**Kick-off memo: foldable mini camera quadcopter**

Our retail customers want a camera quadcopter for first-time fliers that lives in a coat pocket and sends its pictures to a phone. We plan 200,000 a year. We mould and assemble plastic toys. Assembly is by hand with screwdrivers, and moving side cores in the moulds must stay rare, because each one adds tool cost and upkeep.

Targets:

- **Carrying:** folded, with its propellers on, it fits the 120 x 95 x 35 mm recess of our existing carry case. The rotors are brought into place by hand and stay there, open or folded, against 0.5 N at a rotor.
- **Flight:** 55 g flying mass, plus 10 g of payload taped underneath. 13 minutes (0.22 h) of hover on a charge, at 3.7 V nominal and 16 W.
- **Power:** the user swaps the battery without tools, and charges it with the Micro-USB leads that we already supply.
- **Pictures:** a forward view that the user sets by hand anywhere from level to 45 degrees down, and a second view straight down. White lights at the front show its heading from ahead and from either side.
- **Ground:** on a flat table nothing but the feet touches, at any camera setting.
- **Abuse:** 12 N upward on one foot in a hard landing, 20 N rearward on the nose, 30 N forward on the tail from a hand.
- **Safety:** one button stops all rotors even when the software hangs.
- **Environment:** dry use, indoors or in calm air. No sealing is needed.
- **Cost:** 14 USD ex factory, packed without the carry case.

If targets conflict, tell me which one gives way and by how much. I would rather hear about a short flight now than from customers.

## Design

**What has to fit in the recess**

Lift asks for large, slow rotors and the case asks for small ones. In hover, ideal power goes with one over the rotor's diameter, so 40 mm propellers would need about 27 % more than 51 mm ones. With 51 mm discs set beside the body, the open machine measures 141 x 137 mm over the discs. Rigid arms therefore fail the 120 x 95 mm recess.

Arms that fold downward fail too. A 24.5 mm arm with its pod, hinged 21 mm above the table, would hang some 8 mm below the feet. With a roof at 31 mm that makes 39 mm, against 35 allowed.

So the arms swing about upright hinges, 48 mm apart across and 60 mm along. Open, they sweep 32 degrees toward nose or tail. They fold through 111 degrees until the pods lie along the flanks, 0.3 mm apart. The blades are then turned straight across the body, just above the roof. Opposite rotor axes stand 57.3 mm apart, so 51 mm propellers leave 6.3 mm between their tips, where 60 mm ones would collide. Folded size is 108.4 x 83.0 x 34.4 mm.

**Driving the rotors for the money**

Brushless motors would last longer, but each needs three switched phases. Geared motors could turn larger propellers, which the fold doesn't allow. The cost aim decides for four bought 7 x 16 mm coreless brushed motors with the propeller straight on the shaft, and one transistor each.

I estimate 15 g of lift a rotor at 20,300 rpm and 0.8 mN m. The motor stalls at 2.7 mN m and runs free at 50,000 rpm, so at that speed it can give 2.7 x (1 - 20,300/50,000) = 1.6 mN m. Full throttle on a fresh cell asks for about 1.2 mN m, above the 1.0 mN m continuous rating, so it is for short bursts.

The propellers are moulded in PA6. Their 0.77 mm bore on a 0.8 mm shaft stretches the plastic by 4 % at the bore, which ABS would not take for long.

**How much battery to carry**

Thirteen minutes at 16 W is 3.5 Wh, or about 950 mAh. By the weight of the 650 mAh cell, 14.5 g, that cell would weigh about 21 g. With payload the machine would then come to 78 g, exactly the thrust I expect at 3.7 V. At that voltage it could not climb. I keep the 650 mAh cell, 40 x 20 x 8 mm, and accept a shorter flight.

The pack slides in from the tail. A belly hatch would take the floor that the downward camera and the cooling slots need. From below, the body stacks as floor, video board, pack, flight board and roof. Two runners under the pack stop it from entering upside down. A moulded latch holds it behind the top shell's tail wall. The lid is closed over the cell and leaves it 1.15 mm to swell. The pack stops on the shell, and 0.3 mm of end play keeps a push on the tail out of the electrical plug.

**A hinge that takes a landing**

Each arm root lies in a fork, one lug on each shell, and turns on a 4 mm post of the bottom shell. Closing the body traps all four arms. A 1.4 x 5 mm screw goes through the upper lug into each post.

With 12 N up on a foot, the arm pries on the fork. Taking its bearing points 6.2 mm outboard and 4.35 mm inboard of the hinge, the upper lug sees 12 x (24.5 + 4.35) / 10.55 = 33 N. If the lug pries about the body's side wall, some 8 mm inboard, its screw sees about 33 x 14.2 / 8 = 59 N. Over about 2.5 mm of full thread that is 5 MPa of shear. At the lug's edge the arm's upper half alone would see 12 x 18.3 / 8.3 mm³ = 26 MPa, against roughly 40 MPa for ABS at yield. The lower half helps.

For the hold, a separate spring and ball in each hinge would mean eight more small parts to place by hand. Instead a thin blade, moulded with the top shell, clicks into V notches in the arm. The fork's own walls are the end stops.

**Arms in two halves**

A one-piece hollow arm would need a side core for its wire channel. Split at one level, both halves come from plain two-part moulds. The upper half holds the motor between four ribs 6.95 mm apart. The lower half is also the landing foot, and joins it by a dowel and a snap. The two 0.6 mm motor leads run through the arm, one over the other round the hinge post in a 1.6 mm high room, and leave by a window that faces the body throughout the fold.

**A camera that tilts without touching the table**

With the pivot at lens height, 8.9 mm behind the rim's front, the head's lower front edge would clear the table by only 2.7 mm at 51 degrees. So it hangs 8.1 mm under its pivot and swings back into the body as it tilts. The closest approach is 4.8 mm. A servo would cost money and mass for something set by hand. A rubber ring on each pivot pin, squeezed from 0.8 to 0.6 mm, holds the angle.

The second camera sits fixed in the belly. Two 3 mm lamps point 45 degrees outward from a separate brow.

**Moulds, boards and finish**

At this volume all plastic pieces are injection moulded, in ABS except the propellers. Colour is in the plastic, so nothing is painted. Main shell walls are 1.0 mm. Most edges where the mould halves shut past each other lean 3.2 degrees so that the steel doesn't rub. Only three side slides remain: two for the lamp seats and one under the battery latch.

The three circuit boards are etched and reflowed. The barometer's foam is die-cut. Motors, cell, cameras, lamps, connectors, rings and screws are bought.

The power button holds the controller in reset, and resistors then pull all four motor switches off, whatever the software does.

**Putting it together**

Video board, belly camera, camera head, flight board and arms go into the open bottom shell from above, and are plugged there. The button cap is set on its switch, and the top shell follows with the brow already glued on. Its lamp leads have 20 mm of slack for plugging. Four screws go in from above and two from below, then propellers and battery. Those six screws open it for repair. The pack itself is welded.

**Check against the brief**

*Folded size:* met, 108.4 x 83.0 x 34.4 mm. *Hold at the rotor:* to be tested at both ends; I estimate 0.8 N against 0.5 N.

*Mass:* missed, an estimated 61 g against 55 g. *Payload:* missed. Estimated thrust is 78 g at 3.7 V and 90 g from a full cell, only 1.10 and 1.27 times the 71 g loaded weight. The payload wants a fresh charge. Before release, stronger motors, still 7 mm wide to suit the fold, and a cell of the same size that sags less must replace these, picked with their propellers on a thrust stand so that the loaded machine still climbs and steers on a low cell; they may cost mass, money and flight time. The model still has the present motors and cell. *Voltage:* met, with one cell of 3.7 V nominal. *Hover power:* missed; 4 x 1.1 A x 3.7 V = 16.3 W before the boards. *Flight time:* missed; 2.4 Wh / 16 W gives 9 minutes at best. A bigger cell would win back only part of the time, and add to both mass and hover power, so I ask you: may flight time give way by at least 4 minutes, mass by at least 6 g and hover power by at least 0.3 W?

*Battery swap:* met; a press on the latch frees the pack, which is drawn out of the tail by hand. *Micro-USB:* to be tested; the pack is charged outside the machine, through the socket in its side. *Camera tilt:* range met, level to 51 degrees; the hold in flight is to be tested. *Downward view:* provided; the picture link is to be tested. *Lights:* not shown yet. Straight ahead and straight to the side both lie 45 degrees off a lamp's axis, so a lamp with a wide enough beam must be specified, and looked at from there. *Feet only on the table:* met without payload, by 4.8 mm at worst, and with loads less than 6 mm thick between the belly's two rails, or 5.7 mm across them. On feet 4 mm shorter, any load thicker than 2 mm would touch. A load of 6 mm or more still does, and the case leaves only 0.6 mm for longer feet. How thick is your payload? Much above 6 mm, it needs a deeper recess.

*The 12, 20 and 30 N loads:* to be tested. *Stop button:* to be tested with the software hung. *Dry use:* met; the vents are open. *Cost:* not costed; parts, moulding, assembly and packing must be priced against the 14 USD before release. Brushed motors, unpainted parts, hand-set tilt and few slides serve it.

One more weak spot: the mass centre lies about 2 mm behind the rotors' middle, so the rear pair works about a tenth harder than the front. With payload it carries 71 x 45 / 86 = 37 g, of the 39 g that it can lift at 3.7 V. The new motors must therefore be picked for the rear pair's load, not for the average.

design.py (build123d, millimetres) builds the pieces and their assembly, and ends with product, the parts list, where each made piece names the folder of its shop programs. Its other words: bodies: what moves as one, the first standing still; joins: how the copies of a body hold; joints: a tree, each at 0 in the pose drawn; after: joints that move first; holds_by: the pair that keeps a setting, or hand, or load; stops: copies that meet at the end of a range; followers: pushed along until they touch; cables: drawn only; order: each copy with the way it comes from, and how far; show: about six seconds of the product at work; comes_out: pulls right out; limbs: a latch, tab or flap that bends as part of its piece; yearly: how many are made in a year; spec: the ratings, loads, sizes and flows of such a product; drives: what moves each axis; tools: tool points with their payload; balances: it walks, flies, swims or balances. Part 1 of 2:

FILE: design.py
"""S66 folding mini camera quadcopter. The nose points to -y. Heights are drawn from 4 above the table; STAND then sets the feet on z = 0."""

from functools import cache
from math import asin, atan2, cos, degrees, pi, radians, sin, tan

from build123d import *


WALL = 1.0
DRAFT = 0.6
SHUT_OFF = 3.2  # lean of an opening's edge at which the mould's halves meet
CORNER_R, ROOT_FILLET = 0.5, 0.3  # inside corners between walls, and at the roots of ribs and posts
PLAY = 0.1
FAR = 60  # length of a cut that runs right through

# Hinges and arms
HINGE_X, HINGE_Y = 24, 30
ARM_LENGTH, ARM_SWEEP, ARM_FOLD = 24.5, 32, 111  # folded, the pods stand 0.3 apart
LUG_R, LUG_REACH, LUG_FROM = 6.1, 17, 15.85
LUG_BOTTOM, FORK_BOTTOM, FORK_TOP, SPLIT = 12.2, 14.3, 20.1, 22.3
ARM_BOTTOM, ARM_SEAM, ARM_EAVES, ARM_TOP, CREST_TOP = 14.4, 16, 18.2, 19.95, 20.9
ARM_HALF, ARM_SOLE, ARM_ROOF, CREST_HALF, CREST_FROM = 3.6, 2.0, 2.2, 1.45, 10
ROOT_R, ARM_WALL = 4.35, 1.4
STOP_R, STOP_FROM = ROOT_R + 2 * PLAY, -2.5  # inside of the fork's wall where it is the open stop
FORK_FROM, JAMB_TOE, JAMB_HEEL = HINGE_Y - 12.4, (5.2, 5.9), (-9.4, -LUG_R - 1)  # the folded stop
HEEL = [(18.8, -21), (18.5, -16.2), (20.7, -17.5), (22.3, -23.2)]  # tab behind each front lug
POST_D, POST_TOP, COLLAR_D, COLLAR_TOP = 4.0, 20.9, 5.8, 23.5
POST_PLAY = 0.3  # in the upper lug: the four posts go in at once
GATE_FLAT = 3.3  # on the back of the arm's root
DETENT_DEPTH, DETENT_PRESET, DETENT_FLANK, DETENT_R = 0.35, 0.3, 45, 0.4
DETENT_WIDE, DETENT_THICK, DETENT_FACE, DETENT_ROOT = 6, 0.9, 5.3, 23.6
DETENT_TIP_WIDE, DETENT_ROOM = 3.2, 1.35  # the blade narrows toward its nose; the room behind it
NOSE_HALF, NOSE_BOTTOM, NOSE_TOP = 0.9, 14.5, 15.9
WIRE_ROOM_R, WIRE_ROOM_TOP, WIRE_WINDOW = 3.3, 17.6, 68  # round the post, and half the angle at which it is open
ARM_PIN_AT, ARM_PIN_D, ARM_PIN_LONG, SCAR_ROOM = (11, 1.4), 2.2, 1.9, 0.6  # the dowel's end carries the gate's scar
PEG_AT, PEG_D, PEG_END = 16.7, 2.2, 12

# Motor pods
POD_R, BAND_R, BAND_TOP, POD_TOP, POD_BOTTOM = 4.65, 4.9, 19.6, 27, 4.5
STEP_D, STEP_BOTTOM, FOOT_D, FOOT_BOTTOM = 5.5, -1.1, 3.3, -4  # the feet leave 6 under the belly for a payload
WINDOW_WIDE, UPPER_SILL, LOWER_LINTEL = 2.4, 22.6, 10.3
LOOP_R, LOOP_INSIDE, LOOP_HALF, LOOP_GAP, LOOP_BOTTOM = 5.8, 4.85, 2.3, 1.3, 14.8
LOOP_ROOT, LOOP_TOP, BARB = 18.8, 20.1, 0.3
MOTOR_SEAT, CRUSH_R = 6.95, 0.55  # between four straight ribs, a light push fit on the motor's can; their radius

# 716 coreless motor and propeller
MOTOR_D, MOTOR_LONG, MOTOR_TOP, SHAFT_D, SHAFT_OUT = 7, 16, 25.6, 0.8, 4
PROP_D, PROP_PITCH, BLADE_CAMBER, BLADE_EDGE, BLADE_MID = 51, 25, 0.06, 0.3, 28.9
HUB_D, HUB_BOTTOM, HUB_TOP, HUB_PRESS = 3.6, 26.2, 30.4, 0.03
# Radius, chord and thickness of the blade's sections. In nylon, the tip is the thinnest wall that the mould fills
BLADE_ROWS = [(1.2, 2.2, 1.1), (4.5, 3.6, 0.9), (9, 6.2, 0.8), (14, 7.8, 0.7), (19, 7.6, 0.7), (23, 5.8, 0.7), (24.8, 3.7, 0.65), (PROP_D / 2, 1.6, 0.6)]
PROP_REST = 22
MARK_D, MARK_DEEP, MARK_AT = 1.4, 0.2, 4.4  # a dot on each B propeller, and on the lugs of the arms that take one

# Bottom shell
BELLY, BELLY_HALF, CHINE, CHINE_HALF, CHINE_R, FLANK_DRAFT = 2, 13.3, 5.2, 16.5, 0.8, 2
FLOOR = BELLY + WALL
CHIN_Y, CHIN_RAKE, CHIN_R = -27, 27.5, 3
TAIL_Y, TAPER_FROM, TAIL_TAPER = 30.3, 23, 6
BELLY_TAPER_FROM, BELLY_END_HALF = 18, 11.4
CAMERA_BAY = 10.4
VENTS, VENT_PITCH, VENT_WIDE, VENT_FRONT, VENT_REAR = 11, 2, 1, -17, 25
VENT_BREAK_X, VENT_BREAK = 9, (-11, -2)
PORT_X, PORT_SIZE, PORTS_Y = 12.75, (1.7, 5.4), (-14.2, 0.6)
SKID_X, SKID_Y, SKID_BOTTOM, SKID_TOP, SKID_R = (11, 15), (-18.2, 8.6), 1.7, 4.2, 1.3
EYE_Y, EYE_R, EYE_TIP_R, EYE_TIP, EYE_HOLE = 20.8, 5, 3.2, 1, 2.4
NAIL_NOTCH = (9.2, 3)
REAR_SCREWS, SCREW_SEAT, BOSS_FACE = [(13.8, 20.7), (-13.8, 20.7)], 18, 19
SCREW_D, PILOT_D, CLEAR_D, HEAD_ROOM, BOSS_D, PILOT_DEEP = 1.4, 1.1, 1.6, 2.9, 3.2, 4.7
RAIL_X, RAIL_FRONT, RAIL_RAMP, RIB = 10.5, -17, (3.5, 1.5), 0.9
GUIDE_X, GUIDE_Y, GUIDE_FLARE, GUIDE_TOP = 11.45, 25, 1.3, 13

# Brow and top shell
BROW_NOSE, BROW_ARC, BROW_TOP, BROW_CREASE, BROW_LIP, BROW_BOTTOM = -45.6, 50, 25.1, 21.3, 15.9, 15.3
BROW_RAKE, BROW_LIP_Y, BROW_SEAM = 46, -37.8, BROW_TOP - 0.15
BROW_CORNER, BROW_FLANK = (10.9, -44.3), (19.3, -35.9)
FACET_LEAN, BROW_WALL = 8.5, 1.2
LAMP_ALONG, LAMP_Z, LAMP_OUT, LAMP_LEG = 5.2, 19.2, 0.9, 1.5
LAMP_PAD, GATE_POST_IN, GATE_POST_D = 2.45, 2.3, 1.3  # half the block round a headlight, and the post on it that carries the gate's scar
BROW_PIN, BROW_PIN_D, BROW_SOCKET_TOP = (5, -41.1), 2, 23
HOOD_EAVES, HOOD_FLANK_END, HOOD_END = 25.9, -27, -20
ROOF, ROOF_HALF, EAVES, EAVES_HALF, CANOPY_END = 27, 13.2, 23.7, 17.1, 33.5
SHOULDER_TOP, WIRE_POST, WIRE_POST_END = 24.6, (0, -31.8), 17.2
TAIL_EAVES, KEEPER_X, KEEPER_FROM = 24.3, 8.2, 21  # the rear motors' leads pass in front of the keepers
BUTTON_AT, BUTTON_D, BUTTON_TRAVEL, BUTTON_FLOAT, BUTTON_SUNK = (0, 10.4), 6, 0.2, 0.3, 0.3

# Camera head; it hangs under its pivot, so that it stays above the feet at every tilt
PIVOT_Y, PIVOT_Z, PIVOT_D, PIVOT_END, HEAD_DROP = -33.6, 17.2, 2, 11.8, 8.1
EAR_X, EAR_R, SEAT_TOP, SEAT_HALF = (8.3, 9.65), 1.7, 18.6, 2
RING_CORD, RING_FROM, SEAT_FACE = 0.8, 9.85, 10.45  # the friction rings are squeezed by a quarter
CAMERA_TILT, CAMERA_DOWN = 12, 51
HEAD_WIDE, HEAD_HIGH, HEAD_R, HEAD_FRONT, HEAD_BACK = 19.6, 11.9, 1.9, 7.7, 4.5
FLEX_SLOT, FLEX_SLOT_Z, FACE_RIB_X = (13.6, 1.4), -3.7, 7.5
FLEX_LOOP = (-0.4, 2.2)  # crest of the slack that the flex draws from the housing as the camera is raised
RIM_WIDE, RIM_THICK, LENS_D, MODULE = 1.3, 1.2, 6.6, 8

# Battery module
PACK_HALF, PACK_FRONT, PACK_BOTTOM, PACK_SEAM, PACK_WALL = 11.2, -18.5, 8.35, 18.5, 1.0
PACK_TOP = PACK_SEAM + WALL
CAP_FRONT, CAP_END, CAP_HALF, CAP_CHINE = TAIL_Y - 0.04, 37.4, 15.7, 6.3  # with its draft, the cap meets the tail below the forks
CAP_PLAN, CAP_SOLE = (CAP_HALF, (11.5, 36.3), CAP_END), (BELLY_END_HALF, (7, 35), 35.8)  # half width, knee and end
CELL, CELL_Y = (20, 40, 8), 13.6  # 802040 pouch cell
RUNNER_X, RUNNER_HIGH, RUNNER_NOSE, PACK_CHAMFER = RAIL_X - 0.15, 1.1, 3, 0.7
LATCH_HALF, LATCH_FOOT, LATCH_ROOT, LATCH_TOP, LATCH_THICK = 7, 18.3, 20.5, 22.3, (1.45, 1.1)  # thickness at root and tip
LATCH_BARB, LATCH_LINTEL, LATCH_PRESS = 0.95, LATCH_TOP + 0.3, 5.3
SKIRT_BOTTOM, END_PLAY = PACK_TOP + 0.25, 0.3  # end play: behind the latch's barb, and between plug and socket
CONTACT_Z, CONTACT_PITCH, CONTACT_WIDE, CONTACT_BLADE = 16.7, 2, 8.4, (0.4, 1.4)

# Boards, all
BOARD, SWITCH_HIGH = 0.8, 1.6
FLIGHT_Z, FLIGHT_HALF, FLIGHT_LONG, TONGUE_HALF, TONGUE_END = 20.9, 14.2, 18, 9, -28.2
FLIGHT_SCREWS, FLIGHT_PEGS, FLIGHT_EAR = [(13.6, 0), (-13.6, 0)], [(0, -15.8), (0, 15.8)], (15.6, 2.6)
FLIGHT_REST_X, FLIGHT_RESTS_Y = 12.6, (-15.8, 10.4)
PLUG_Y = PACK_FRONT - END_PLAY - 1.5
MOTOR_SOCKET, LAMP_SOCKET, LINK_SOCKET = (10.2, 15), (-4.3, -25), (5.7, -24.1)
LAMP_POLES, LINK_POLES = 3, 4
MOTOR_PITCH, MOTOR_PLUG = 2.2, (6.1, 5, 2.4)
RIBBON_POLES, RIBBON_PITCH, RIBBON_SOCKET = 24, 0.5, (14, 3.2, 1)
FOAM_WIDE, FOAM_THICK, FOAM_R = 5, 4.5, 0.5
BAROMETER, BAROMETER_AT, RADIO_ANTENNA = (2.5, 2, 0.95), (-7.2, -0.6), (-10.5, 2.2)
VIDEO_Z, VIDEO_HALF, VIDEO_Y, VIDEO_SCREWS = 6.9, 9.6, (-17.8, 14.6), [(-6, 7.4), (6, 7.4)]  # each screw's tip stands in a vent
VIDEO_RESTS = [(-9, -11.6), (9, -11.6)]
VIDEO_LINK, FRONT_RIBBON, BELLY_RIBBON = (5.1, -14.4), (0, -15.4), (0, 12.4)
GUARD_Z, GUARD_HALF, GUARD_Y = 14.4, 10, (-17.3, -7.6)
SOCKET_Y, SOCKET_LONG, CELL_PADS = -12.9, 6.6, [(-6.6, -13.8), (-6.6, -10.2)]
THERMISTOR_AT, THERMISTOR_PADS = (-4, CELL_Y - CELL[1] / 2, 11.2), [(-5.4, -16.2), (-6.9, -16.2)]

CORNERS = [(1, 1), (-1, 1), (-1, -1), (1, -1)]
POD_X = HINGE_X + ARM_LENGTH * cos(radians(ARM_SWEEP))
POD_Y = HINGE_Y + ARM_LENGTH * sin(radians(ARM_SWEEP))
HINGE = Pos(HINGE_X, HINGE_Y) * Rot(0, 0, ARM_SWEEP)  # x runs along the open rear arm, y toward the fork's closed side
FACET_TURN = degrees(atan2(BROW_FLANK[1] - BROW_CORNER[1], BROW_FLANK[0] - BROW_CORNER[0]))
LOW, HIGH = (Align.CENTER, Align.CENTER, Align.MIN), (Align.CENTER, Align.CENTER, Align.MAX)


def level(z):
    return Plane.XY.offset(z)


def lean(height, angle=DRAFT):
    return height * tan(radians(angle))


def pair(shape):
    return [shape, shape.mirror(Plane.YZ)]


def four(shape):
    return pair(shape) + pair(shape.mirror(Plane.XZ))


def raised(shape):
    """A piece with spring limbs is itself made at its height above the table, so that its limbs' places hold for piece and product; two reflections shift it."""
    return shape.mirror(Plane.XY).mirror(level(RISE / 2))


def mirrored(half):
    """An outline from its right half."""
    return half + [(-x, y) for x, y in half[::-1] if x]


def block(x0, x1, y0, y1, z0, z1):
    return Solid.make_box(x1 - x0, y1 - y0, z1 - z0, Plane((x0, y0, z0)))


def pin(at, d, root, tip, draft=DRAFT):
    """A round post or hole of diameter d at its tip, drafted toward its root."""
    base = Plane((*at, root), z_dir=(0, 0, 1 if tip > root else -1))
    high = abs(tip - root)
    return Solid.make_cone(d / 2 + lean(high, draft), d / 2, high, base) if draft else Solid.make_cylinder(d / 2, high, base)


def rib(x0, x1, y0, y1, root, tip, draft=DRAFT):
    """A rib or pocket of the given plan at its tip, drafted toward its root."""
    more = lean(abs(tip - root), draft)
    with BuildPart() as part:
        with BuildSketch():
            Rectangle(abs(x1 - x0) + 2 * more, abs(y1 - y0) + 2 * more)
        extrude(amount=abs(tip - root), taper=draft)
    return Plane(((x0 + x1) / 2, (y0 + y1) / 2, root), x_dir=(1, 0, 0), z_dir=(0, 0, tip - root)) * part.part


def blend(part, ribs, least=0, radius=ROOT_FILLET):
    """Adds ribs or posts to the part being built, and rounds the edges at their roots that are longer than least."""
    add(ribs)
    fillet([e for e in part.edges(Select.NEW) if e.length > least], radius)


def turned(*profile):
    with BuildPart() as part:
        with BuildSketch(Plane.XZ):
            Polygon(*profile, align=None)
        revolve(axis=Axis.Z)
    return part.part


def arm_place(sx, sy):
    return Pos(sx * HINGE_X, sy * HINGE_Y) * Rot(0, 0, 90 * (1 - sx) + sx * sy * ARM_SWEEP)


def lead_in(at, d, z, way, size=0.3):
    """The chamfer at the mouth of a hole that runs from z along way."""
    return Solid.make_cone(d / 2 + size, d / 2 - PLAY, size + PLAY, Plane((*at, z), z_dir=(0, 0, way)))


# ---------------------------------------------------------------- bottom shell


@cache
def tub(inset=0.0, top=SPLIT):
    """The body below the split; with an inset, the room in it, which is open at the tail."""
    with BuildPart() as part:
        with BuildSketch(Plane.XZ):
            Polygon(*mirrored([(CHINE_HALF - lean(CHINE - BELLY, FLANK_DRAFT) - inset, BELLY + inset), (CHINE_HALF + lean(top - CHINE, FLANK_DRAFT) - inset, top)]), align=None)
        extrude(amount=FAR, both=True)
        chin = Plane((0, CHIN_Y, BELLY), z_dir=(0, cos(radians(CHIN_RAKE)), sin(radians(CHIN_RAKE))))
        split(bisect_by=chin.offset(inset))
        fillet([e for e in part.edges() if e.center().Y < CHIN_Y and abs(e.center().X) > BELLY_HALF and BELLY + inset + 1 < e.center().Z < top - 1], CHIN_R - inset)
        for side in (1, -1):
            split(bisect_by=Plane((side * BELLY_HALF, 0, BELLY), z_dir=(-side * (CHINE - BELLY), 0, CHINE_HALF - BELLY_HALF)).offset(inset))
            split(bisect_by=Plane((side * CHINE_HALF, TAPER_FROM, CHINE), z_dir=(-side, -lean(1, TAIL_TAPER), lean(1, FLANK_DRAFT))).offset(inset))
            split(bisect_by=Plane((side * BELLY_HALF, BELLY_TAPER_FROM, BELLY), z_dir=(-side, (BELLY_END_HALF - BELLY_HALF) / (TAIL_Y - BELLY_TAPER_FROM), 1)).offset(inset))
            if inset:
                mouth = CHINE_HALF + lean(FORK_BOTTOM - CHINE, FLANK_DRAFT)
                split(bisect_by=Plane((side * mouth, TAPER_FROM, FORK_BOTTOM), z_dir=(-side, -lean(1, TAIL_TAPER), lean(1, SHUT_OFF))).offset(inset))
        split(bisect_by=Plane((0, TAIL_Y + 2 * inset, FORK_BOTTOM), z_dir=(0, -1, lean(1, SHUT_OFF if inset else DRAFT))))
        if not inset:
            fillet([e for e in part.edges() if abs(e.center().Z - CHINE) < 0.1 and e.length > TAPER_FROM], CHINE_R)
    return part.part


@cache
def lug(radius, root, tip, draft):
    """A hinge lug along its arm; draft > 0 narrows it toward the tip."""
    with BuildPart() as part:
        for z, r in ((root, radius), (tip, radius - lean(abs(tip - root), draft))):
            with BuildSketch(level(z)):
                with BuildLine():
                    Polyline((0, r), (-LUG_REACH, r), (-LUG_REACH, -r), (0, -r))
                    ThreePointArc((0, -r), (r, 0), (0, r))
                make_face()
        loft(ruled=True)
    return part.part


def lower_lugs(top=SPLIT):
    """The bottom shell's four lugs, before their forks are cut; they leave room for the battery's cap."""
    return four((HINGE * lug(LUG_R, LUG_BOTTOM, top, -DRAFT)).split(Plane((LUG_FROM, 0, SPLIT), z_dir=(1, 0, lean(1)))))


def jamb():
    """The folded arm stops on its toe."""
    inner, outer, far = [(Rot(0, 0, -ARM_FOLD) * Pos(x, -ARM_HALF)).position for x in (*JAMB_TOE, 2 * LUG_R)]
    relief = Vector(*JAMB_HEEL) - outer
    with BuildPart() as part:
        with BuildSketch(level(FORK_BOTTOM)):
            Polygon((-LUG_REACH, inner.Y), (-LUG_REACH, far.Y), (far.X, far.Y), (inner.X, inner.Y), align=None)
        extrude(amount=FORK_TOP - PLAY - FORK_BOTTOM, taper=DRAFT)
        split(bisect_by=Plane(outer + (0, 0, ARM_SEAM), z_dir=relief.normalized().rotate(Axis.Z, -90) - (0, 0, lean(1, SHUT_OFF))))
    return part.part


@cache
def fork_gap():
    """The room that the arm sweeps. It leaves the closed side as the open stop and a jamb as the folded stop."""
    with BuildPart() as part:
        stop = [(-2 * LUG_R, FORK_BOTTOM), (ARM_SOLE - PLAY, FORK_BOTTOM), (ARM_HALF, ARM_SEAM), (ARM_HALF + lean(FAR), ARM_SEAM + FAR), (-2 * LUG_R, ARM_SEAM + FAR)]
        with BuildSketch(Plane.YZ):
            Polygon(*stop, align=None)
        extrude(amount=2 * LUG_R)
        add(block(-LUG_REACH - 1, 0, -2 * LUG_R, 0, FORK_BOTTOM, ARM_SEAM + FAR))
        add(lug(STOP_R, FORK_BOTTOM, ARM_SEAM + FAR, -DRAFT))
        add(rib(-LUG_REACH, STOP_FROM - 0.1, 0, LUG_R - WALL, ARM_SEAM + FAR, FORK_BOTTOM).split(Plane((0, LUG_R - WALL, SPLIT), z_dir=(0, -1, lean(1, SHUT_OFF)))))
        add(Rot(0, 0, degrees(asin(ARM_HALF / LUG_R))) * rib(STOP_R, 2 * LUG_R, -LUG_R, 0, ROOF, ARM_SEAM - PLAY, SHUT_OFF))  # blunts the wall's tip
        add(jamb(), mode=Mode.SUBTRACT)
    return (HINGE * part.part & block(0, FAR, 0, FAR, 0, FAR)).split(Plane((0, FORK_FROM, SPLIT), z_dir=(0, 1, lean(1, SHUT_OFF))))


def skid():
    """The rounded rail along each edge of the belly."""
    bar = rib(*SKID_X, *SKID_Y, SKID_TOP, SKID_BOTTOM, 3)
    return bar.fillet(SKID_R, bar.edges().group_by(Axis.Z)[0].sort_by(Axis.X)[-1:])


@cache
def hull():
    """The bottom shell's outside: tub, four lugs, two skids and the boss of the belly camera."""
    with BuildPart() as part:
        add(tub())
        add(lower_lugs() + pair(skid()))
        with BuildSketch(Plane.XZ.offset(-EYE_Y)):
            Polygon((0, EYE_TIP), (EYE_TIP_R, EYE_TIP), (EYE_R - 1.0, BELLY - 0.35), (EYE_R - 0.3, BELLY - 0.35), (EYE_R, BELLY), (0, BELLY), align=None)
        revolve(axis=Axis((0, EYE_Y, 0), (0, 0, 1)))
    return part.part


@cache
def belly_openings():
    """Vents, the skids' ports, the rear screws' wells and the lens hole: all that is formed from below."""
    with BuildPart() as vents:
        with BuildSketch(level(0)):
            with Locations((0, (VENT_FRONT + VENT_REAR) / 2)), GridLocations(VENT_PITCH, 0, VENTS, 1):
                SlotOverall(VENT_REAR - VENT_FRONT, VENT_WIDE, rotation=90)
            with Locations(*[(side * VENT_BREAK_X, sum(VENT_BREAK) / 2) for side in (1, -1)]):
                Rectangle(VENT_PITCH, VENT_BREAK[1] - VENT_BREAK[0])
            with Locations((0, EYE_Y)):
                Circle(EYE_R + 0.3, mode=Mode.SUBTRACT)
            with Locations((0, EYE_Y + EYE_R / 2)):
                Rectangle(2 * EYE_R, EYE_R, mode=Mode.SUBTRACT)
            with Locations((0, TAIL_Y)):
                RectangleRounded(NAIL_NOTCH[0], 2 * NAIL_NOTCH[1], 0.5)
        extrude(amount=FLOOR)
    ports = [rib(PORT_X - PORT_SIZE[0] / 2, PORT_X + PORT_SIZE[0] / 2, y - PORT_SIZE[1] / 2, y + PORT_SIZE[1] / 2, 0, CHINE, SHUT_OFF) for y in PORTS_Y]
    wells = [pin(at, HEAD_ROOM, 0, SCREW_SEAT, 0.52) for at in REAR_SCREWS]
    return [*vents.part.solids(), *[both for port in ports for both in pair(port)], *wells, pin((0, EYE_Y), EYE_HOLE, 0, BELLY, 10)]


@cache
def nose_openings():
    """The camera bay and, above it, the seat of the brow."""
    bay = rib(-CAMERA_BAY, CAMERA_BAY, -FAR, CHIN_Y, FAR / 2, BELLY - 1)
    with BuildPart() as seat:
        with BuildSketch(level(BROW_BOTTOM)):
            Polygon(*mirrored([(FAR / 2, -FAR), (FAR / 2, -HINGE_Y)]), align=None)
        extrude(amount=FAR / 4, taper=-DRAFT)
    sill = block(-CAMERA_BAY, CAMERA_BAY, CHIN_Y - 1, CHIN_Y + 2, FLOOR, CHINE)
    return [bay, sill, seat.part - lower_lugs(FAR)]


def heels(top=FORK_BOTTOM):
    with BuildPart() as part:
        with BuildSketch(level(LUG_BOTTOM)):
            Polygon(*HEEL[::-1], align=None)
        extrude(amount=top - LUG_BOTTOM)
    return pair(part.part)


def pilot(at, mouth, way):
    """The hole of a tapping screw, from its mouth along way."""
    return [pin(at, PILOT_D - 0.05, mouth, mouth + way * PILOT_DEEP), lead_in(at, PILOT_D, mouth, way, 0.15)]


def tail_mouth():
    """Above the forks' floor, the tail is open from lug to lug."""
    return rib(-CHINE_HALF, CHINE_HALF, TAIL_Y - 2, TAIL_Y, ROOF, FORK_BOTTOM, SHUT_OFF)


def battery_rail():
    """The pack slides on it from the tail to the plug. It has a ramp at its mouth, and its inner face runs down into a vent.."""
    top, end = PACK_BOTTOM - 0.05, TAIL_Y - 1
    inner = RAIL_X + lean(top - FLOOR, 0.52)
    with BuildPart() as rail:
        add(block(inner + RIB / 2, inner + 2 * RIB, RAIL_FRONT - 1, end + 1, BELLY, FLOOR))
        blend(rail, rib(inner, inner + RIB, RAIL_FRONT, end, BELLY, top, 0.52), least=2 * RIB)
        split(bisect_by=Plane((0, end - RAIL_RAMP[0], top), z_dir=(0, -RAIL_RAMP[1], -RAIL_RAMP[0])))
    return rail.part


def battery_guide():
    """It stands beside the rail's ramp, and is flared toward the tail.."""
    end = TAIL_Y - 1
    with BuildPart() as guide:
        with BuildSketch(level(GUIDE_TOP)):
            Polygon((GUIDE_X, GUIDE_Y), (FAR / 3, GUIDE_Y), (FAR / 3, GUIDE_Y + RIB), (GUIDE_X + RIB + 0.1, GUIDE_Y + RIB), (GUIDE_X + GUIDE_FLARE + RIB + 0.1, end - 0.5),
                    (GUIDE_X + GUIDE_FLARE, end - 0.5), (GUIDE_X, GUIDE_Y + RIB), align=None)
        extrude(amount=BELLY - GUIDE_TOP, taper=-0.52)
    return guide.part


def camera_seat():
    """A slotted bracket on each cheek. A pin of the camera lies in the slot, and its friction ring bears on the face round it.."""
    r = PIVOT_D / 2 + PLAY
    with BuildPart() as part:
        add(rib(SEAT_FACE, PIVOT_END, PIVOT_Y - SEAT_HALF, PIVOT_Y + SEAT_HALF + 0.3, BROW_BOTTOM, SEAT_TOP))
        chamfer(part.edges().group_by(Axis.Z)[-1].sort_by(Axis.X)[0], 0.4)
        with BuildSketch(Plane.YZ), Locations((PIVOT_Y, PIVOT_Z + SEAT_HALF)):
            SlotCenterToCenter(2 * SEAT_HALF, 2 * r, rotation=90)
        extrude(amount=FAR, mode=Mode.SUBTRACT)
    return part.part


def hinge_post():
    """It runs through both halves of the arm into the upper lug, and takes the screw that ties the fork together.."""
    post = pin((HINGE_X, HINGE_Y), POST_D, FORK_BOTTOM - WALL, POST_TOP, 0.52)
    return post.chamfer(0.3, None, post.edges().sort_by(Axis.Z)[-1:]) - pilot((HINGE_X, HINGE_Y), POST_TOP, -1)


def make_bottom_shell():
    inside = tub(WALL / 2, SPLIT + 1)
    with BuildPart() as fittings:
        back = PIVOT_Y + SEAT_HALF + 0.3  # gussets that carry the camera's seats and tie them to the lugs
        add(pair(rib(SEAT_FACE + 0.1, PIVOT_END - 0.1, PIVOT_Y - 1, back - 0.1, BELLY, BROW_BOTTOM) + rib(SEAT_FACE + 0.5, LUG_FROM + 0.6, back - 0.6, back + 0.3, BELLY, PIVOT_Z)))
        for at in VIDEO_SCREWS:
            add(pin(at, BOSS_D, FLOOR, VIDEO_Z - BOARD))
        for x, y in VIDEO_RESTS:
            add(rib(x - 0.45, x + 0.45, y - 0.55, y + 0.55, FLOOR, VIDEO_Z - BOARD))
        with BuildSketch(level(FLOOR)), Locations((0, EYE_Y)):  # pocket of the belly camera
            Rectangle(MODULE + 2, MODULE + 2)
            Rectangle(MODULE + 2 * PLAY, MODULE + 2 * PLAY, mode=Mode.SUBTRACT)
        extrude(amount=1.5)
        add(inside, mode=Mode.INTERSECT)
    with BuildPart() as part:
        add(hull())
        add(tub(WALL, SPLIT + 1), mode=Mode.SUBTRACT)
        add([*nose_openings(), *four(fork_gap()), tail_mouth()], mode=Mode.SUBTRACT)
        x, y = FLIGHT_SCREWS[0]  # bosses and rests of the flight board
        boss = pin((x, y), BOSS_D, BELLY, FLIGHT_Z, 0.52).split(Plane((x - BOSS_D / 2, 0, CHINE), z_dir=(1, 0, -lean(1))))  # the flat lets the port's steel pass
        blend(part, pair((boss + rib(x, FAR / 3, y - RIB, y + RIB, BELLY, FLIGHT_Z - 0.5, 0.52)) & inside), least=CHINE)
        for y in FLIGHT_RESTS_Y:
            blend(part, pair(rib(FLIGHT_REST_X, FAR / 3, y - RIB / 2, y + RIB / 2, BELLY, FLIGHT_Z, 0.52) & inside))
        blend(part, pair(battery_guide() & inside))
        add(pair(battery_rail() & inside))
        blend(part, pair(pin(REAR_SCREWS[0], HEAD_ROOM + 1.8, BELLY, BOSS_FACE, 0.52) & inside), least=FORK_BOTTOM - CHINE)
        blend(part, four(hinge_post()))
        add([fittings.part, *heels()])
        add(pair(camera_seat()))
        add(belly_openings(), mode=Mode.SUBTRACT)
        add(pin((0, EYE_Y), 5.3, FLOOR, BELLY - PLAY, 0), mode=Mode.SUBTRACT)
        for rear, flight in zip(REAR_SCREWS, FLIGHT_SCREWS):
            add([pin(rear, CLEAR_D, BOSS_FACE, SCREW_SEAT, 0), *pilot(flight, FLIGHT_Z, -1)], mode=Mode.SUBTRACT)
        for at in VIDEO_SCREWS:
            add([pin(at, VENT_WIDE - 0.04, VIDEO_Z - BOARD, FLOOR, 1.5), lead_in(at, PILOT_D, VIDEO_Z - BOARD, -1, 0.15)], mode=Mode.SUBTRACT)
    return part.part


# ---------------------------------------------------------------- brow and top shell


def facet(side):
    """The corner face of the brow that carries a headlight; its z points inward."""
    turn, tip = radians(FACET_TURN), radians(FACET_LEAN)
    return Plane((side * BROW_CORNER[0], BROW_CORNER[1], BROW_TOP), z_dir=(-side * sin(turn) * cos(tip), cos(turn) * cos(tip), sin(tip)))


def lamp_plane(side):
    """Where a headlight's axis leaves its facet; z points outward."""
    turn, back = radians(FACET_TURN), lean(BROW_TOP - LAMP_Z, FACET_LEAN)
    out = Vector(side * sin(turn), -cos(turn), 0)
    at = Vector(side * (BROW_CORNER[0] + LAMP_ALONG * cos(turn)), BROW_CORNER[1] + LAMP_ALONG * sin(turn), LAMP_Z) - out * back
    return Plane(at, x_dir=(cos(turn), side * sin(turn), 0), z_dir=out)


@cache
def brow_body(inset=0.0, top=BROW_TOP):
    """The brow's outside; with an inset, the room in it, which is open to the rear."""
    rake = radians(BROW_RAKE)
    crease = BROW_CREASE + inset * tan(rake / 2)
    r = BROW_ARC - lean(BROW_TOP - BROW_CREASE, 4) - inset
    bottom = BROW_BOTTOM + inset
    with BuildPart() as part:
        with BuildSketch(Plane.XZ.offset(-BROW_NOSE - BROW_ARC)):
            Polygon((0, bottom), (r - (crease - bottom) * tan(rake), bottom), (r, crease), (r + lean(top - crease, 4), top), (0, top), align=None)
        revolve(axis=Axis((0, BROW_NOSE + BROW_ARC, 0), (0, 0, 1)))
        split(bisect_by=Plane((0, -31 + 2 * inset, BROW_TOP), z_dir=(0, -1, 0)))
        for side in (1, -1):
            split(bisect_by=facet(side).offset(inset))
            split(bisect_by=Plane((side * BROW_FLANK[0], 0, BROW_TOP), z_dir=(-side, 0, lean(1, SHUT_OFF))).offset(inset))
            a, b, c = Vector(side * 10.8, -44.15, BROW_CREASE), Vector(side * 10.2, -38.55, BROW_LIP), Vector(side * 15.9, -35.7, BROW_BOTTOM)
            split(bisect_by=Plane(a, z_dir=(c - a).cross(b - a) * side).offset(inset))
    return part.part


@cache
def brow_back():
    """What the brow leaves free: the front lugs, the top shell's cheeks, the camera's swing and its seats."""
    with BuildPart() as part:
        with BuildSketch(level(BROW_TOP + 1)):
            corner = (HINGE * Pos(-10, LUG_R + 0.35)).position, (HINGE * Pos(0, LUG_R + 0.35)).position
            Polygon(*mirrored([(corner[0].X, -corner[0].Y - 2), (corner[0].X + 3.2, -corner[0].Y - 2), (corner[1].X, -corner[1].Y), (corner[1].X, 0)]), align=None)
        extrude(amount=-12, taper=DRAFT)
        add(rib(-CAMERA_BAY + 0.2, CAMERA_BAY - 0.2, BROW_LIP_Y, 0, BROW_TOP + 1, BROW_BOTTOM - 1))
        add(rib(-PIVOT_END - 0.2, PIVOT_END + 0.2, PIVOT_Y - SEAT_HALF - 0.2, 0, BROW_TOP + 1, BROW_BOTTOM - 1))
        add(block(-LUG_FROM, LUG_FROM, PIVOT_Y + SEAT_HALF - 0.6, 0, BROW_BOTTOM - 1, PIVOT_Z + 1))
    return part.part


def brow_arch():
    """Its lip stops the camera at level."""
    return block(-CAMERA_BAY + 0.2, CAMERA_BAY - 0.2, -FAR, 0, 0, BROW_LIP)


def lamp_hole(side):
    """Seat of a T-1 (3 mm) lamp, with a flare round its dome."""
    with BuildPart() as part:
        with BuildSketch(Plane.XZ):
            Polygon((0, -3.4), (1.6, -3.4), (1.6, -0.9), (1.9, -0.1), (1.9, FAR), (0, FAR), align=None)
        revolve(axis=Axis.Z)
    return lamp_plane(side) * part.part


def gate_post():
    """Its end stands free under the hood."""
    at = lamp_plane(1).offset(-GATE_POST_IN).origin
    return pin((at.X, at.Y), GATE_POST_D, LAMP_Z + LAMP_PAD, BROW_SEAM, 2)


def make_brow():
    with BuildPart() as fittings:
        for side in (1, -1):
            add(pin((side * BROW_PIN[0], BROW_PIN[1]), BROW_PIN_D + 2, BROW_BOTTOM, BROW_SOCKET_TOP))
            at = lamp_plane(side)
            pad = Plane(Vector(at.origin.X, at.origin.Y, 0), x_dir=at.x_dir, z_dir=(0, 0, 1))
            add(pad * rib(-LAMP_PAD, LAMP_PAD, -1, 4.16 - LAMP_OUT - 0.03, BROW_BOTTOM, LAMP_Z + LAMP_PAD))
        add(brow_body(WALL / 2, BROW_TOP + 1), mode=Mode.INTERSECT)
    with BuildPart() as part:
        add(brow_body(0, BROW_SEAM))
        add(brow_body(BROW_WALL, BROW_TOP + 1), mode=Mode.SUBTRACT)
        add([fittings.part, gate_post()])
        add([brow_back(), brow_arch()], mode=Mode.SUBTRACT)
        for side in (1, -1):
            at = (side * BROW_PIN[0], BROW_PIN[1])
            add([lamp_hole(side), pin(at, BROW_PIN_D + 0.15, BROW_SOCKET_TOP, BROW_SOCKET_TOP - 2.8, 0), lead_in(at, BROW_PIN_D, BROW_SOCKET_TOP, -1, 0.3)], mode=Mode.SUBTRACT)
    return part.part


@cache
def canopy(inset=0.0, bottom=SPLIT):
    """Spine and hood of the top shell; with an inset, the room under them."""
    draft = lean(1)
    with BuildPart() as spine:
        add(block(-FAR, FAR, HOOD_FLANK_END - 2, FAR, bottom, ROOF - inset))
        for side in (1, -1):
            split(bisect_by=Plane((side * EAVES_HALF, 0, SPLIT), z_dir=(-side, 0, -draft)).offset(inset))
            split(bisect_by=Plane((side * EAVES_HALF, 0, EAVES), z_dir=(-side * (ROOF - EAVES), 0, ROOF_HALF - EAVES_HALF)).offset(inset))
            split(bisect_by=Plane((side * ROOF_HALF, 16, ROOF), z_dir=(-side * 0.5, -0.2, -1)).offset(inset))
        split(bisect_by=Plane((0, CANOPY_END, SPLIT), z_dir=(0, -1, -draft)).offset(inset))
        split(bisect_by=Plane((0, CANOPY_END, TAIL_EAVES), z_dir=(0, -0.4, -1)).offset(inset))
        if inset == WALL:
            fillet([e for e in spine.edges() if e.length > CANOPY_END and e.center().Z > SPLIT], 2 * CORNER_R)
            fillet([e for e in spine.edges() if e.center().Y > CANOPY_END - 2 * WALL and e.center().Z > SKIRT_BOTTOM], CORNER_R)
    with BuildPart() as hood:
        r, run = BROW_ARC - inset, 5.5
        eaves = HOOD_EAVES - inset * 0.8
        with BuildSketch(Plane.XZ.offset(-BROW_NOSE - BROW_ARC)):
            Polygon((0, bottom), (r + lean(eaves - bottom), bottom), (r, eaves), (r - run, ROOF - inset), (0, ROOF - inset), align=None)
        revolve(axis=Axis((0, BROW_NOSE + BROW_ARC, 0), (0, 0, 1)))
        taper = atan2(BROW_FLANK[0] - EAVES_HALF, HOOD_END - HOOD_FLANK_END)
        for side in (1, -1):
            for at, turn in ((BROW_CORNER, radians(FACET_TURN)), (BROW_FLANK, radians(90)), ((BROW_FLANK[0], HOOD_FLANK_END), radians(90) + taper)):
                for slope in (draft, run / (ROOF - HOOD_EAVES)):
                    split(bisect_by=Plane((side * at[0], at[1], HOOD_EAVES), z_dir=(-side * sin(turn), cos(turn), -slope)).offset(inset))
        split(bisect_by=Plane((0, HOOD_FLANK_END, ROOF), z_dir=(0, -0.5, -1)).offset(inset))
        split(bisect_by=Plane((0, HOOD_END + 2 - inset, SPLIT), z_dir=(0, -1, -draft)))
    return spine.part + hood.part


def stop_hood():
    """Closes the fork over the open arm's sloping back."""
    with BuildPart() as part:
        with BuildSketch(Plane.YZ):
            Polygon((ARM_ROOF + 0.05, FORK_TOP), (ARM_HALF - 0.45, ARM_EAVES + 0.75), (ARM_HALF - PLAY, ARM_EAVES + 0.75), (ARM_HALF - PLAY, FORK_TOP), align=None)
        extrude(amount=2 * LUG_R)
        add(pin((0, 0), 2 * (LUG_R + PLAY), ARM_SEAM, FORK_TOP, 0), mode=Mode.INTERSECT)
        add(pin((0, 0), 2 * (STOP_R + PLAY), ARM_SEAM, FORK_TOP, 0), mode=Mode.SUBTRACT)
    return part.part


@cache
def upper_lug(bottom=FORK_TOP):
    """The top shell's half of a fork, with the shoulder that covers its detent spring and the collar round its screw."""
    with BuildPart() as part:
        add(lug(LUG_R + PLAY, SPLIT, bottom, 0))
        inside = lug(STOP_R - PLAY, SPLIT, bottom, 0) + block(-LUG_REACH, STOP_FROM - 2 * PLAY, 0, LUG_R - WALL - PLAY, bottom, SPLIT)
        add(block(-LUG_REACH, FAR, ARM_HALF - PLAY, FAR, bottom, SPLIT) - inside, mode=Mode.SUBTRACT)
        add(stop_hood())
        with BuildSketch(level(SPLIT)), Locations((-8.7, 0)):
            RectangleRounded(10.8, 2 * (LUG_R - WALL + 0.05), 2)
        extrude(amount=SHOULDER_TOP - SPLIT, taper=3)
        chamfer(part.edges().group_by(Axis.Z)[-1], 0.6)
        add(pin((0, 0), COLLAR_D - 0.4, SPLIT, COLLAR_TOP, 10))
    return HINGE * part.part & block(0, FAR, HINGE_Y - 12.25, FAR, -FAR, FAR) - block(0, CAP_HALF + 0.3, CANOPY_END - 2, FAR, -FAR, FAR)


def vee(tip, radius, bottom, top):
    """The detent's nose or notch: a wedge whose round tip lies that far from the hinge's axis."""
    flank = radians(DETENT_FLANK)
    point = radius * (1 / cos(flank) - 1) - tip
    heel, back = point - NOSE_HALF * tan(flank), -DETENT_FACE - 0.1
    with BuildPart() as part:
        with BuildSketch(level(bottom)) as plan:
            Polygon((point, 0), (heel, NOSE_HALF), (back, NOSE_HALF), (back, -NOSE_HALF), (heel, -NOSE_HALF), align=None)
            fillet(plan.vertices().sort_by(Axis.X)[-1], radius)
        extrude(amount=top - bottom)
    return part.part


def detent_pocket(more=0.0):
    """The room round the spring, under the shoulder."""
    half = DETENT_WIDE / 2 + WALL + more
    room = rib(-DETENT_FACE - DETENT_THICK - DETENT_ROOM - more, WALL - DETENT_FACE + more, -half, half, ARM_EAVES, DETENT_ROOT + more)
    room = room.fillet(WALL - ROOT_FILLET, room.edges().group_by(Axis.Z)[1])
    return HINGE * room.fillet(ROOT_FILLET, room.edges().group_by(Axis.Z)[-1])


def detent_window():
    """The way of the steel that forms the top of the nose."""
    way = rib(-DETENT_FACE, DETENT_DEPTH + DETENT_PRESET + PLAY - ROOT_R, -NOSE_HALF - 0.05, NOSE_HALF + 0.05, ROOF + 1, NOSE_TOP, SHUT_OFF)
    return HINGE * way.split(Plane((-DETENT_FACE, 0, NOSE_TOP), z_dir=(1, 0, lean(1, 0.52))))


def detent_spring():
    """A blade that hangs from the shoulder. It is drawn as moulded: in a notch of the arm it stands bent back by the preset.."""
    tip = ROOT_R - DETENT_DEPTH - DETENT_PRESET
    with BuildPart() as part:
        add(vee(tip, DETENT_R, NOSE_BOTTOM, NOSE_TOP))
        split(bisect_by=Plane((-tip - DETENT_PRESET - PLAY, 0, NOSE_BOTTOM), z_dir=(-1, 0, 1)))  # lead-in
    with BuildPart() as leaf:
        add(rib(-DETENT_FACE - DETENT_THICK, -DETENT_FACE, -DETENT_WIDE / 2, DETENT_WIDE / 2, DETENT_ROOT + PLAY, NOSE_BOTTOM, 0.52))
        for side in (1, -1):
            split(bisect_by=Plane((0, side * DETENT_TIP_WIDE / 2, NOSE_BOTTOM), z_dir=(0, side * (NOSE_BOTTOM - DETENT_ROOT), (DETENT_WIDE - DETENT_TIP_WIDE) / 2)))
    with BuildPart() as blade:
        rim = CORNER_R + 2 * PLAY
        add(block(-DETENT_FACE - DETENT_THICK - rim, rim - DETENT_FACE, -DETENT_WIDE / 2 - rim, DETENT_WIDE / 2 + rim, DETENT_ROOT, DETENT_ROOT + 2 * PLAY))
        blend(blade, leaf.part, radius=CORNER_R)
        add(part.part)
    return HINGE * blade.part


def latch_notch():
    """The battery's latch passes through it, and its barb catches behind the lintel.."""
    return rib(-LATCH_HALF - 0.4, LATCH_HALF + 0.4, CANOPY_END - 2, FAR, PACK_SEAM, LATCH_LINTEL, SHUT_OFF)


@cache
def brow_seat():
    """The room of the brow under the hood."""
    with BuildPart() as part:
        with BuildSketch(level(BROW_TOP)):
            a, b = (HINGE * Pos(-10, LUG_R + 0.2)).position, (HINGE * Pos(0, LUG_R + 0.2)).position
            Polygon(*mirrored([(b.X, -FAR), (b.X, -b.Y), (a.X, -a.Y)]), align=None)
        extrude(amount=-10, taper=-SHUT_OFF)
    return part.part


def make_top_shell():
    inside = canopy(WALL / 2, 0)
    with BuildPart() as fittings:
        for at in FLIGHT_PEGS:  # they locate the flight board and keep the battery down
            peg = pin(at, CLEAR_D - 0.4, FLIGHT_Z + BOARD + PLAY, SKIRT_BOTTOM, 1.5)
            add([pin(at, 2.4, ROOF, FLIGHT_Z + BOARD + PLAY), peg.chamfer(0.35, None, peg.edges().sort_by(Axis.Z)[:1])])
        add(pair(rib(KEEPER_X, KEEPER_X + RIB, KEEPER_FROM, CANOPY_END, ROOF, SKIRT_BOTTOM)))  # they keep it level on its way in
        add(pair(rib(PIVOT_END - WALL, PIVOT_END, PIVOT_Y - RIB, PIVOT_Y + RIB, ROOF, PIVOT_Z + PIVOT_D / 2 + PLAY, 1)))  # caps of the camera seats
        add(pin(WIRE_POST, 1.2, ROOF, WIRE_POST_END, 3))  # the headlights' leads pass in front of it
        for side in (1, -1):
            at = (side * BROW_PIN[0], BROW_PIN[1])
            add([pin(at, BROW_PIN_D + 1.2, ROOF, BROW_SOCKET_TOP), pin(at, BROW_PIN_D, BROW_SOCKET_TOP, BROW_SOCKET_TOP - 2.4, 0)])
        add(inside, mode=Mode.INTERSECT)
    with BuildPart() as part:
        add(canopy())
        add(brow_seat(), mode=Mode.SUBTRACT)
        add(canopy(0, SKIRT_BOTTOM) & block(-CAP_HALF, CAP_HALF, CANOPY_END - 2, FAR, 0, SPLIT))  # skirt over the battery's mouth
        add(four(upper_lug()))
        add(canopy(WALL, 0) - pair(rib(EAVES_HALF - WALL + 0.1, FAR, -HINGE_Y - 1.7, HOOD_END + 2, ROOF, 0, 0.52)), mode=Mode.SUBTRACT)
        for fitting in fittings.solids():
            blend(part, fitting)
        add(pair(pin(REAR_SCREWS[0], BOSS_D, ROOF, BOSS_FACE, 1.5) & inside))
        for y in (-6, 6):  # tabs that line the shells up
            tab = rib(EAVES_HALF - 2.05, EAVES_HALF, y - 1.5, y + 1.5, ROOF, SPLIT - 1.2) - rib(EAVES_HALF - WALL - 0.12, FAR, -FAR, FAR, SPLIT - 2, SPLIT)
            blend(part, pair(tab & inside), least=1)
        add(latch_notch(), mode=Mode.SUBTRACT)
        add(four(detent_pocket()), mode=Mode.SUBTRACT)
        add(four(detent_spring()))
        add(four(detent_window()), mode=Mode.SUBTRACT)
        hinge = (HINGE_X, HINGE_Y)
        for hole in (pin(hinge, POST_D + POST_PLAY, FORK_TOP, POST_TOP, 0), lead_in(hinge, POST_D + POST_PLAY, FORK_TOP, 1, 0.2), pin(hinge, CLEAR_D, POST_TOP, SPLIT, 0), pin(hinge, HEAD_ROOM, ROOF, SPLIT)):
            add(four(hole), mode=Mode.SUBTRACT)
        for at in REAR_SCREWS:
            add(pilot(at, BOSS_FACE, 1), mode=Mode.SUBTRACT)
        for corner in CORNERS[1::2]:
            add(arm_place(*corner) * pin((MARK_AT, 0), MARK_D, SPLIT, SPLIT - MARK_DEEP, 0), mode=Mode.SUBTRACT)
        add([pin(BUTTON_AT, BUTTON_D + 0.4, ROOF - 2, ROOF + 1, 0), lead_in(BUTTON_AT, BUTTON_D + 0.4, ROOF - WALL, 1)], mode=Mode.SUBTRACT)
    return raised(part.part)


def make_button():
    """Power button."""
    r, top = BUTTON_D / 2, WALL - BUTTON_SUNK
    stem = FLIGHT_Z + BOARD + SWITCH_HIGH - (ROOF - WALL)
    skirt, flange = stem - 0.75, -BUTTON_FLOAT - 0.9
    with BuildPart() as part:
        with BuildSketch(Plane.XZ):
            Polygon((0, stem), (0.7, stem), (0.8, top - WALL), (r - 1, top - WALL), (r - 0.94, skirt), (r - 0.04, skirt), (r, flange), (r + 0.8, flange), (r + 0.8, -BUTTON_FLOAT),
                    (r, -BUTTON_FLOAT), (r, top - 0.3), (r - 0.3, top), (0, top), align=None)
        revolve(axis=Axis.Z)
    return part.part


# ---------------------------------------------------------------- arms; the hinge axis is z, the pod lies on +x

POD = (ARM_LENGTH, 0)


def beam(half, start, end):
    """A length of the arm from the right half of its section."""
    with BuildPart() as part:
        with BuildSketch(Plane.YZ.offset(start)):
            Polygon(*mirrored(half), align=None)
        extrude(amount=end - start)
    return part.part


def pod_windows(root, tip, inner):
    window = rib(0, 2 * POD_R, -WINDOW_WIDE / 2, WINDOW_WIDE / 2, root, tip)
    window = window.split(Plane((inner, 0, tip), z_dir=(abs(tip - root), 0, lean(root - tip, SHUT_OFF))))
    return [Pos(*POD) * Rot(0, 0, turn) * window for turn in (0, 90, 180, 270)]


def upper_windows():
    return pod_windows(POD_TOP + 1, UPPER_SILL, MOTOR_D / 2 - 0.15)


def lower_windows():
    return pod_windows(POD_BOTTOM - 1, LOWER_LINTEL, MOTOR_D / 2 - 0.15)


def on_pod(*profile):
    return Pos(*POD) * turned(*profile)


def hook_room():
    """The notch in the band, which frees the loop's legs and takes the cover's hook."""
    return block(ARM_LENGTH, FAR, -LOOP_HALF - 0.3, LOOP_HALF + 0.3, LOOP_BOTTOM, LOOP_ROOT)


def loop_eye():
    return rib(ARM_LENGTH, FAR, -LOOP_GAP, LOOP_GAP, LOOP_TOP + 1, ARM_SEAM - 0.2) - pin(POD, 2 * POD_R + 0.12, LOOP_BOTTOM, LOOP_TOP + 2)


def wire_room():
    """The leads pass round the hinge's post, and leave by a window that stays open to the body through the whole fold."""
    edge = Vector(-2 * ROOT_R, 0).rotate(Axis.Z, WIRE_WINDOW)
    with BuildPart() as part:
        with BuildSketch(level(ARM_SEAM)):
            Circle(WIRE_ROOM_R)
            Polygon((0, 0), (edge.X, -edge.Y), (-2 * ROOT_R, 0), (edge.X, edge.Y), align=None)
            Rectangle(ROOT_R + 1, 2 * WIRE_ROOM_R - 2.2, align=(Align.MIN, Align.CENTER))
        extrude(amount=WIRE_ROOM_TOP - ARM_SEAM)
    return part.part

def make_arm():
    r, dowel_boss = MOTOR_D / 2, pin(ARM_PIN_AT, ARM_PIN_D + 1.9, ARM_TOP, ARM_SEAM)
    with BuildPart() as loop:
        add(on_pod((LOOP_INSIDE, LOOP_BOTTOM), (LOOP_R, LOOP_BOTTOM), (LOOP_R - 0.05, LOOP_ROOT + 0.4), (POD_R, LOOP_TOP), (r + 0.5, LOOP_TOP), (r + 0.5, LOOP_ROOT), (LOOP_INSIDE - 0.04, LOOP_ROOT)))
        add(rib(ARM_LENGTH, FAR, -LOOP_HALF, LOOP_HALF, LOOP_BOTTOM, LOOP_TOP), mode=Mode.INTERSECT)
    with BuildPart() as part:
        add(pin(POD, 2 * POD_R - 0.1, BAND_TOP, POD_TOP))
        fillet(part.edges().sort_by(Axis.Z)[-1], 0.7)
        add(pin(POD, 2 * BAND_R - 0.13, ARM_SEAM, BAND_TOP, 1))
        add(pin((0, 0), 2 * ROOT_R - 0.14, ARM_SEAM, ARM_TOP, 1))
        add(beam([(ARM_HALF, ARM_SEAM), (ARM_HALF, ARM_EAVES), (ARM_ROOF, ARM_TOP)], 1, ARM_LENGTH))
        crest = beam([(ARM_ROOF, ARM_TOP), (CREST_HALF, CREST_TOP)], CREST_FROM - 1, ARM_LENGTH)
        add(crest.split(Plane((CREST_FROM, 0, CREST_TOP), z_dir=(1, 0, -1))))
        add(hook_room(), mode=Mode.SUBTRACT)
        add(loop.part)
        add(loop_eye(), mode=Mode.SUBTRACT)
        channel = beam([(ARM_HALF - ARM_WALL, ARM_SEAM), (ARM_HALF - ARM_WALL, ARM_EAVES - 0.4), (ARM_ROOF - 0.55, ARM_TOP - ARM_WALL)], ROOT_R + 0.7, ARM_LENGTH - BAND_R - 0.2)
        add(channel - dowel_boss, mode=Mode.SUBTRACT)
        add(rib(CREST_FROM + 4, ARM_LENGTH - BAND_R - 0.3, -0.9, 0.9, ARM_SEAM, CREST_TOP - ARM_WALL, 1), mode=Mode.SUBTRACT)
        add([block(ARM_LENGTH - BAND_R - 1, ARM_LENGTH, -1.2, 1.2, ARM_SEAM, ARM_EAVES + 0.2), wire_room()], mode=Mode.SUBTRACT)
        add([pin(ARM_PIN_AT, ARM_PIN_D + PLAY, ARM_SEAM, ARM_SEAM + ARM_PIN_LONG + SCAR_ROOM, 0), lead_in(ARM_PIN_AT, ARM_PIN_D, ARM_SEAM, 1, 0.2)], mode=Mode.SUBTRACT)
        add([pin((0, 0), POST_D + 2.5 * PLAY, WIRE_ROOM_TOP, ARM_TOP, 0), lead_in((0, 0), POST_D + 2.5 * PLAY, WIRE_ROOM_TOP, 1)], mode=Mode.SUBTRACT)
        split(bisect_by=Plane((-GATE_FLAT, 0, WIRE_ROOM_TOP), z_dir=(1, 0, -lean(1))))  # the detent's nose comes down past this flat, and the gate's scar lies sunk on it
        with BuildSketch(Plane.XZ):  # seat of the 716 motor, under a lip
            Polygon(*[(ARM_LENGTH + x, z) for x, z in [(0, ARM_SEAM), (r + 0.3, ARM_SEAM), (r + 0.15, ARM_SEAM + 0.4), (r + 0.06, MOTOR_TOP), (HUB_D / 2 + 0.5, MOTOR_TOP), (HUB_D / 2 + 0.5, POD_TOP), (0, POD_TOP)]], align=None)
        revolve(axis=Axis((*POD, 0), (0, 0, 1)), mode=Mode.SUBTRACT)
        at = (MOTOR_SEAT / 2 + CRUSH_R, 0)
        crush = pin(at, 2 * CRUSH_R, LOOP_TOP, MOTOR_TOP, 0) + pin(at, CRUSH_R, LOOP_TOP, LOOP_TOP - 0.8, degrees(atan2(CRUSH_R / 2, 0.8)))
        add([Pos(*POD) * Rot(0, 0, turn) * crush for turn in (45, 135, 225, 315)])
        add(upper_windows(), mode=Mode.SUBTRACT)
    return part.part


def make_arm_cover():
    """The arm's lower half with its detent cam and the cup that is the landing foot."""
    r = MOTOR_D / 2
    with BuildPart() as part:
        with BuildSketch(Plane.XZ) as profile:
            outside = [(0, FOOT_BOTTOM), (FOOT_D / 2 - 0.1, FOOT_BOTTOM), (FOOT_D / 2 + 0.05, STEP_BOTTOM), (STEP_D / 2, STEP_BOTTOM), (STEP_D / 2 + 0.1, POD_BOTTOM), (POD_R - 0.05, POD_BOTTOM), (POD_R + 0.08, ARM_SEAM), (0, ARM_SEAM)]
            Polygon(*[(ARM_LENGTH + x, z) for x, z in outside], align=None)
            for k, radius in ((1, 0.8), (3, 0.5), (5, 0.4)):
                fillet(profile.vertices().sort_by_distance((ARM_LENGTH + outside[k][0], outside[k][1], 0))[0], radius)
        revolve(axis=Axis((*POD, 0), (0, 0, 1)))
        add(beam([(ARM_SOLE, ARM_BOTTOM), (ARM_HALF, ARM_SEAM)], 1, ARM_LENGTH))
        add(pin((0, 0), 2 * ROOT_R, ARM_BOTTOM, ARM_SEAM, 0))
        peg = pin((PEG_AT, 0), PEG_D, ARM_BOTTOM, PEG_END)
        add(peg.fillet(0.4, peg.edges().sort_by(Axis.Z)[:1]))
        add(pin((ARM_LENGTH - 0.9, 0), 7.5, ARM_SEAM, POD_BOTTOM + 2, 3.6))  # swelling over the duct of the motor's leads
        with BuildSketch(Plane.XZ):
            inside = [(0, FOOT_BOTTOM + WALL), (0.65, FOOT_BOTTOM + WALL), (0.7, STEP_BOTTOM + WALL), (STEP_D / 2 - WALL, STEP_BOTTOM + WALL), (STEP_D / 2 - WALL + 0.1, POD_BOTTOM + WALL), (r + 0.05, POD_BOTTOM + WALL), (r + 0.16, ARM_SEAM), (0, ARM_SEAM)]
            Polygon(*[(ARM_LENGTH + x, z) for x, z in inside], align=None)
        revolve(axis=Axis((*POD, 0), (0, 0, 1)), mode=Mode.SUBTRACT)
        for turn in (45, 135, 225, 315):  # ribs that keep the motor from sliding down
            add(Pos(*POD) * Rot(0, 0, turn) * rib(r - 0.9, r + 0.4, -0.45, 0.45, POD_BOTTOM + WALL, MOTOR_TOP - MOTOR_LONG - 2 * PLAY))
        add(lower_windows(), mode=Mode.SUBTRACT)
        add(rib(ARM_LENGTH - r - 0.7, ARM_LENGTH, -0.75, 0.75, ARM_SEAM, LOWER_LINTEL), mode=Mode.SUBTRACT)
        add(beam([(ARM_SOLE - 0.4, ARM_BOTTOM + WALL), (ARM_SOLE + 0.2, ARM_SEAM)], ARM_PIN_AT[0] + 2, ARM_LENGTH - POD_R - 0.5), mode=Mode.SUBTRACT)
        add(block(ARM_LENGTH - POD_R - 0.6, ARM_LENGTH - r, -0.9, 0.9, ARM_BOTTOM + WALL, ARM_SEAM), mode=Mode.SUBTRACT)
        dowel = pin(ARM_PIN_AT, ARM_PIN_D, ARM_SEAM, ARM_SEAM + ARM_PIN_LONG, 0)
        add(dowel.chamfer(0.2, None, dowel.edges().sort_by(Axis.Z)[-1:]))
        tip = LOOP_INSIDE + BARB  # the hook that snaps into the arm's loop
        hook = on_pod((r + 0.2, ARM_SEAM), (tip, ARM_SEAM), (tip, ARM_SEAM + 0.5), (POD_R, ARM_EAVES - 0.3), (r + 0.2, ARM_EAVES - 0.3))
        add(hook & block(ARM_LENGTH, FAR, 0.2 - LOOP_GAP, LOOP_GAP - 0.2, 0, FAR))
        add([pin((0, 0), POST_D + 3 * PLAY, ARM_BOTTOM, ARM_SEAM, 0), lead_in((0, 0), POST_D + 3 * PLAY, ARM_BOTTOM, 1)], mode=Mode.SUBTRACT)
        for turn in (0, ARM_FOLD, -ARM_FOLD):  # detent notches: open, and folded either way
            add(Rot(0, 0, turn) * vee(ROOT_R - DETENT_DEPTH - 0.1, DETENT_R - 0.24, ARM_BOTTOM, ARM_SEAM), mode=Mode.SUBTRACT)
    return part.part


def blade_line(radius, chord, hand, along, lift=0.0):
    """A point of a blade's cambered section; along runs from -1 at the trailing to 1 at the leading edge."""
    pitch = min(atan2(PROP_PITCH, 2 * pi * radius), radians(32))
    return Vector(radius, hand * along * chord / 2 * cos(pitch), BLADE_MID + along * chord / 2 * sin(pitch) + BLADE_CAMBER * chord * (1 - along**2) + lift)


def propeller(hand):
    """Two blades that thin toward their tips and edges; hand = 1 lifts when it turns anticlockwise seen from above."""
    sections = []
    for radius, chord, thick in BLADE_ROWS:
        back, face = ([blade_line(radius, chord, hand, along, side * (BLADE_EDGE if along else thick) / 2) for along in (-1, 0, 1)] for side in (1, -1))
        sections.append(Face(Wire([Edge.make_three_point_arc(*back), Edge.make_line(back[2], face[2]), Edge.make_three_point_arc(*face[::-1]), Edge.make_line(face[0], back[0])])))
    with BuildPart() as part:
        blade = loft(sections)
        add(Rot(0, 0, 180) * blade)
        hub = pin((0, 0), HUB_D, HUB_BOTTOM, HUB_TOP)
        add(hub.fillet(0.4, hub.edges().sort_by(Axis.Z)[-1:]))
        add([pin((0, 0), SHAFT_D - HUB_PRESS, HUB_BOTTOM, MOTOR_TOP + SHAFT_OUT, 0), lead_in((0, 0), SHAFT_D, HUB_BOTTOM, 1, 0.2)], mode=Mode.SUBTRACT)
        if hand < 0:
            add(pin((0, 0), MARK_D, HUB_TOP, HUB_TOP - MARK_DEEP, 0), mode=Mode.SUBTRACT)
    return part.part


def make_propeller_a():
    return propeller(1)


def make_propeller_b():
    return propeller(-1)


# ---------------------------------------------------------------- 716 coreless motor; z = 0 is the top of the can


def make_motor_can():
    """Can, central tube with its two bushes, tubular magnet and brush cap. Its inside is."""
    r, bore, end = MOTOR_D / 2, SHAFT_D / 2 + 0.02, -MOTOR_LONG
    return turned((bore, 0), (r - 0.3, 0), (r, -0.3), (r, end), (0, end), (0, end + 0.8), (0.9, end + 0.8), (0.9, end + 2), (r - 0.35, end + 2), (r - 0.35, -0.4),
                  (1.0, -0.4), (1.0, -1.8), (2.45, -1.8), (2.45, -11.8), (bore, -11.8), (bore, -10.5), (0.7, -10.5), (0.7, -1.3), (bore, -1.3))
